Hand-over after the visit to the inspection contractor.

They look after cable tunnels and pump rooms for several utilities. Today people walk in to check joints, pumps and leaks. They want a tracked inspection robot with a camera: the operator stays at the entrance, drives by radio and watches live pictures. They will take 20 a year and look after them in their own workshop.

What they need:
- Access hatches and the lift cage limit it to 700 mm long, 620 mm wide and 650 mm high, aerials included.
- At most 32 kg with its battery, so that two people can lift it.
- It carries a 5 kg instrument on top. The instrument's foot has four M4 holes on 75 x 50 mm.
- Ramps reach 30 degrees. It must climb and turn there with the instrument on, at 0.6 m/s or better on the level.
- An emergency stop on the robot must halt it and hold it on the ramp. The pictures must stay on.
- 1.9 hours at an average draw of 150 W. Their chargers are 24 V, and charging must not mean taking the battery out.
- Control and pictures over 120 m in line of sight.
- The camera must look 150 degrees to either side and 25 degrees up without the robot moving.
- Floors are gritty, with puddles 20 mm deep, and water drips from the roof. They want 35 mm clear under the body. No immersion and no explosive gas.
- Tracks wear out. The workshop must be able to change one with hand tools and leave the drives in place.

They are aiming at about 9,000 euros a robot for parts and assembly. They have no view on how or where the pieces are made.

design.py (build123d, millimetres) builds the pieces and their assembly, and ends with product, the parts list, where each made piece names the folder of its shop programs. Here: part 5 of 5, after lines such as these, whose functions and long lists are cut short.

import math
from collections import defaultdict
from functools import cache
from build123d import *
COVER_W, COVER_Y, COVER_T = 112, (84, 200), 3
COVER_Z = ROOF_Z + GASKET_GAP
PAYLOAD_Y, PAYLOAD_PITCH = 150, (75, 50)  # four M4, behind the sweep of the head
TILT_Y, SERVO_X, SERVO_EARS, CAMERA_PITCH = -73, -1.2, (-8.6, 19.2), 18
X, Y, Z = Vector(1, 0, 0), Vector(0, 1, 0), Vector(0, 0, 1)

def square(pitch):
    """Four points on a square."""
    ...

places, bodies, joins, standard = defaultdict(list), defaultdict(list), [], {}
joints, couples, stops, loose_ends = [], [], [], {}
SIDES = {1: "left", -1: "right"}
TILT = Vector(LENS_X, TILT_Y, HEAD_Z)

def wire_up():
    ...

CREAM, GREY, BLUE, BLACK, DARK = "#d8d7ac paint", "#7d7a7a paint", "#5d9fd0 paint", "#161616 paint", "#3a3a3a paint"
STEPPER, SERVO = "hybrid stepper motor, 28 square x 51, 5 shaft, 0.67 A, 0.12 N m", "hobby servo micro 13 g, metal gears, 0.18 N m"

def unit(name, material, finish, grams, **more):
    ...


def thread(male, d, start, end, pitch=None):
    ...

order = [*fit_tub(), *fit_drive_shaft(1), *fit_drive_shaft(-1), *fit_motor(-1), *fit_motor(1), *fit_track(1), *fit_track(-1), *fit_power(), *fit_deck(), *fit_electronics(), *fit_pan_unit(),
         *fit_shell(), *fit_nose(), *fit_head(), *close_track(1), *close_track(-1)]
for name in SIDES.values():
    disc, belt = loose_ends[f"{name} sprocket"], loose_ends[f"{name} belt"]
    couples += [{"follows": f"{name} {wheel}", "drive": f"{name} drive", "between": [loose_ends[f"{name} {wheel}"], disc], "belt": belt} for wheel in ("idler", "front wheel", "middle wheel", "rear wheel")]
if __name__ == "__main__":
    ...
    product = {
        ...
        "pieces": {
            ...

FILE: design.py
            "Tilt servo output": unit(SERVO, "brass", "brass", 0.7, threads=[thread(False, 2, (0, 0, 13.8), (0, 0, 9.6))]),
            "Camera": unit("colour USB camera module 1080p with lens, 5 V 1 W", "aluminium", "#1c1c24 plastic", 25, threads=[thread(False, 2.5, (x, y, -13), (x, y, -6.5)) for x, y in square(CAMERA_PITCH)]),
            "Head lamp": unit("LED lamp module with light sensor, 12 V 2 W", "aluminium", "#2a2a2a plastic", 25),
            **{name: {"bought": code, "material": "stainless steel 304", "finish": CREAM if name == "Fender screw" else "stainless steel"} for name, code in standard.items()},
        },
        # Bought units are drawn by their outsides and mounting faces, and all ball bearings are the sealed kind, 2RS
        "bodies": dict(bodies),  # belts and chains run round in use, but are listed at rest with the hull
        "joins": joins,
        # Threads in metal get medium thread locker; screws and bearing housings that pass the tub's wall, and the head on its spindle, are bedded in sealant
        "joints": joints,
        "stops": stops,
        "couples": couples,
        "drives": [
            *[{"joint": f"{name} drive", "by": [f"Gearbox-{k}", f"Gearbox shaft-{k}"], "rated": 8, "peak": 15, "speed": 1308, "brake": True} for k, name in ((2, "left"), (1, "right"))],  # 0.73 m/s
            {"joint": "pan", "by": ["Pan stepper-1", "Pan stepper shaft-1"], "rated": 0.3, "peak": 0.55, "speed": 60},
            {"joint": "tilt", "by": ["Tilt servo-1", "Tilt servo output-1"], "rated": 0.06, "peak": 0.18, "speed": 40},
        ],
        "tools": [{"on": "Roof cover-1", "at": (0, PAYLOAD_Y, COVER_Z + COVER_T), "payload_kg": 5}, {"on": "Camera-1", "at": TILT - Y * 13, "payload_kg": 0}],
        # Rails: 24 V from the battery's socket by two links of 4 mm2, 37 long, to the 30 A fuse and the 7.5 A charge fuse; no other lead lies ahead of a fuse.
        #   From the 30 A fuse through the contactor to the motor driver (4 mm2), and to the 5 A fuse on the rear panel (4 mm2), then through the main switch to the power board (2.5 mm2).
        #   From the power board, 12 V 2 A: radios, fans, lamps and control board with pan stepper; 5 V 3 A: computer and camera.
        #   From the control board's own converters, 5 V 1 A: servo, encoders and home sensor; 3.3 V 0.2 A: its chips.
        # Drive motors (11 A, 19 A peak): the motor driver's two bridges, 2 x 1.5 mm2; the control board commands it by a serial lead and counts both encoders.
        #   Each motor's lead also takes its winding sensor to the driver, which cuts the current back as the motor warms; the pack's protection board reads its own thermistor.
        #   The driver reports that limit; below 4 N m at a shaft the control board closes both brakes, and lets them open again only from 6 N m.
        # Stop button: its contact feeds the contactor's coil and both brakes on the power board, so it cuts the drives and lets the brakes close, as the main switch does; a transistor there switches each.
        # Pan stepper (0.67 A), home sensor and tilt servo: control board. Fans, front lamps and head lamp: power board. Camera: USB to the computer.
        #   The head's three leads pass the slip ring and the spindle, and are plugged inside the head. Fans and front lamps share the shell plug, on the boards' cover.
        # Command radio: serial to the control board. Video radio and data socket: computer. Each radio has a coaxial lead to its antenna, by a plug on the boards' cover that only that lead reaches.
        # Charge socket: 1 mm2, through the charge controller on the deck and the 7.5 A fuse to the battery's protection board.
        # A lead of several cores is drawn as one, and the ties and all plugs but the shell's three are left out
        "cables": wire_up(),
        "order": order,
        "show": [{"light": True, "seconds": 0.5}, {"move": {"left drive": 720, "right drive": 720, "pan": -90, "tilt": 30}, "seconds": 2},
                 {"move": {"left drive": 1440, "right drive": 0, "pan": 90, "tilt": -10}, "seconds": 3}, {"move": {"left drive": 1800, "right drive": 360, "pan": 0, "tilt": 0}, "seconds": 1.5}],
        "carries": [{"on": ["Roof cover-1"], "newtons": 50}],
        "spec": {"grams": 25000,
                 "size": [607, 556, 572], "volts": 24, "watts": 150, "run_hours": 1.9, "loads": [{"joint": f"{name} drive", "newton_metres": 15} for name in SIDES.values()]},
    }
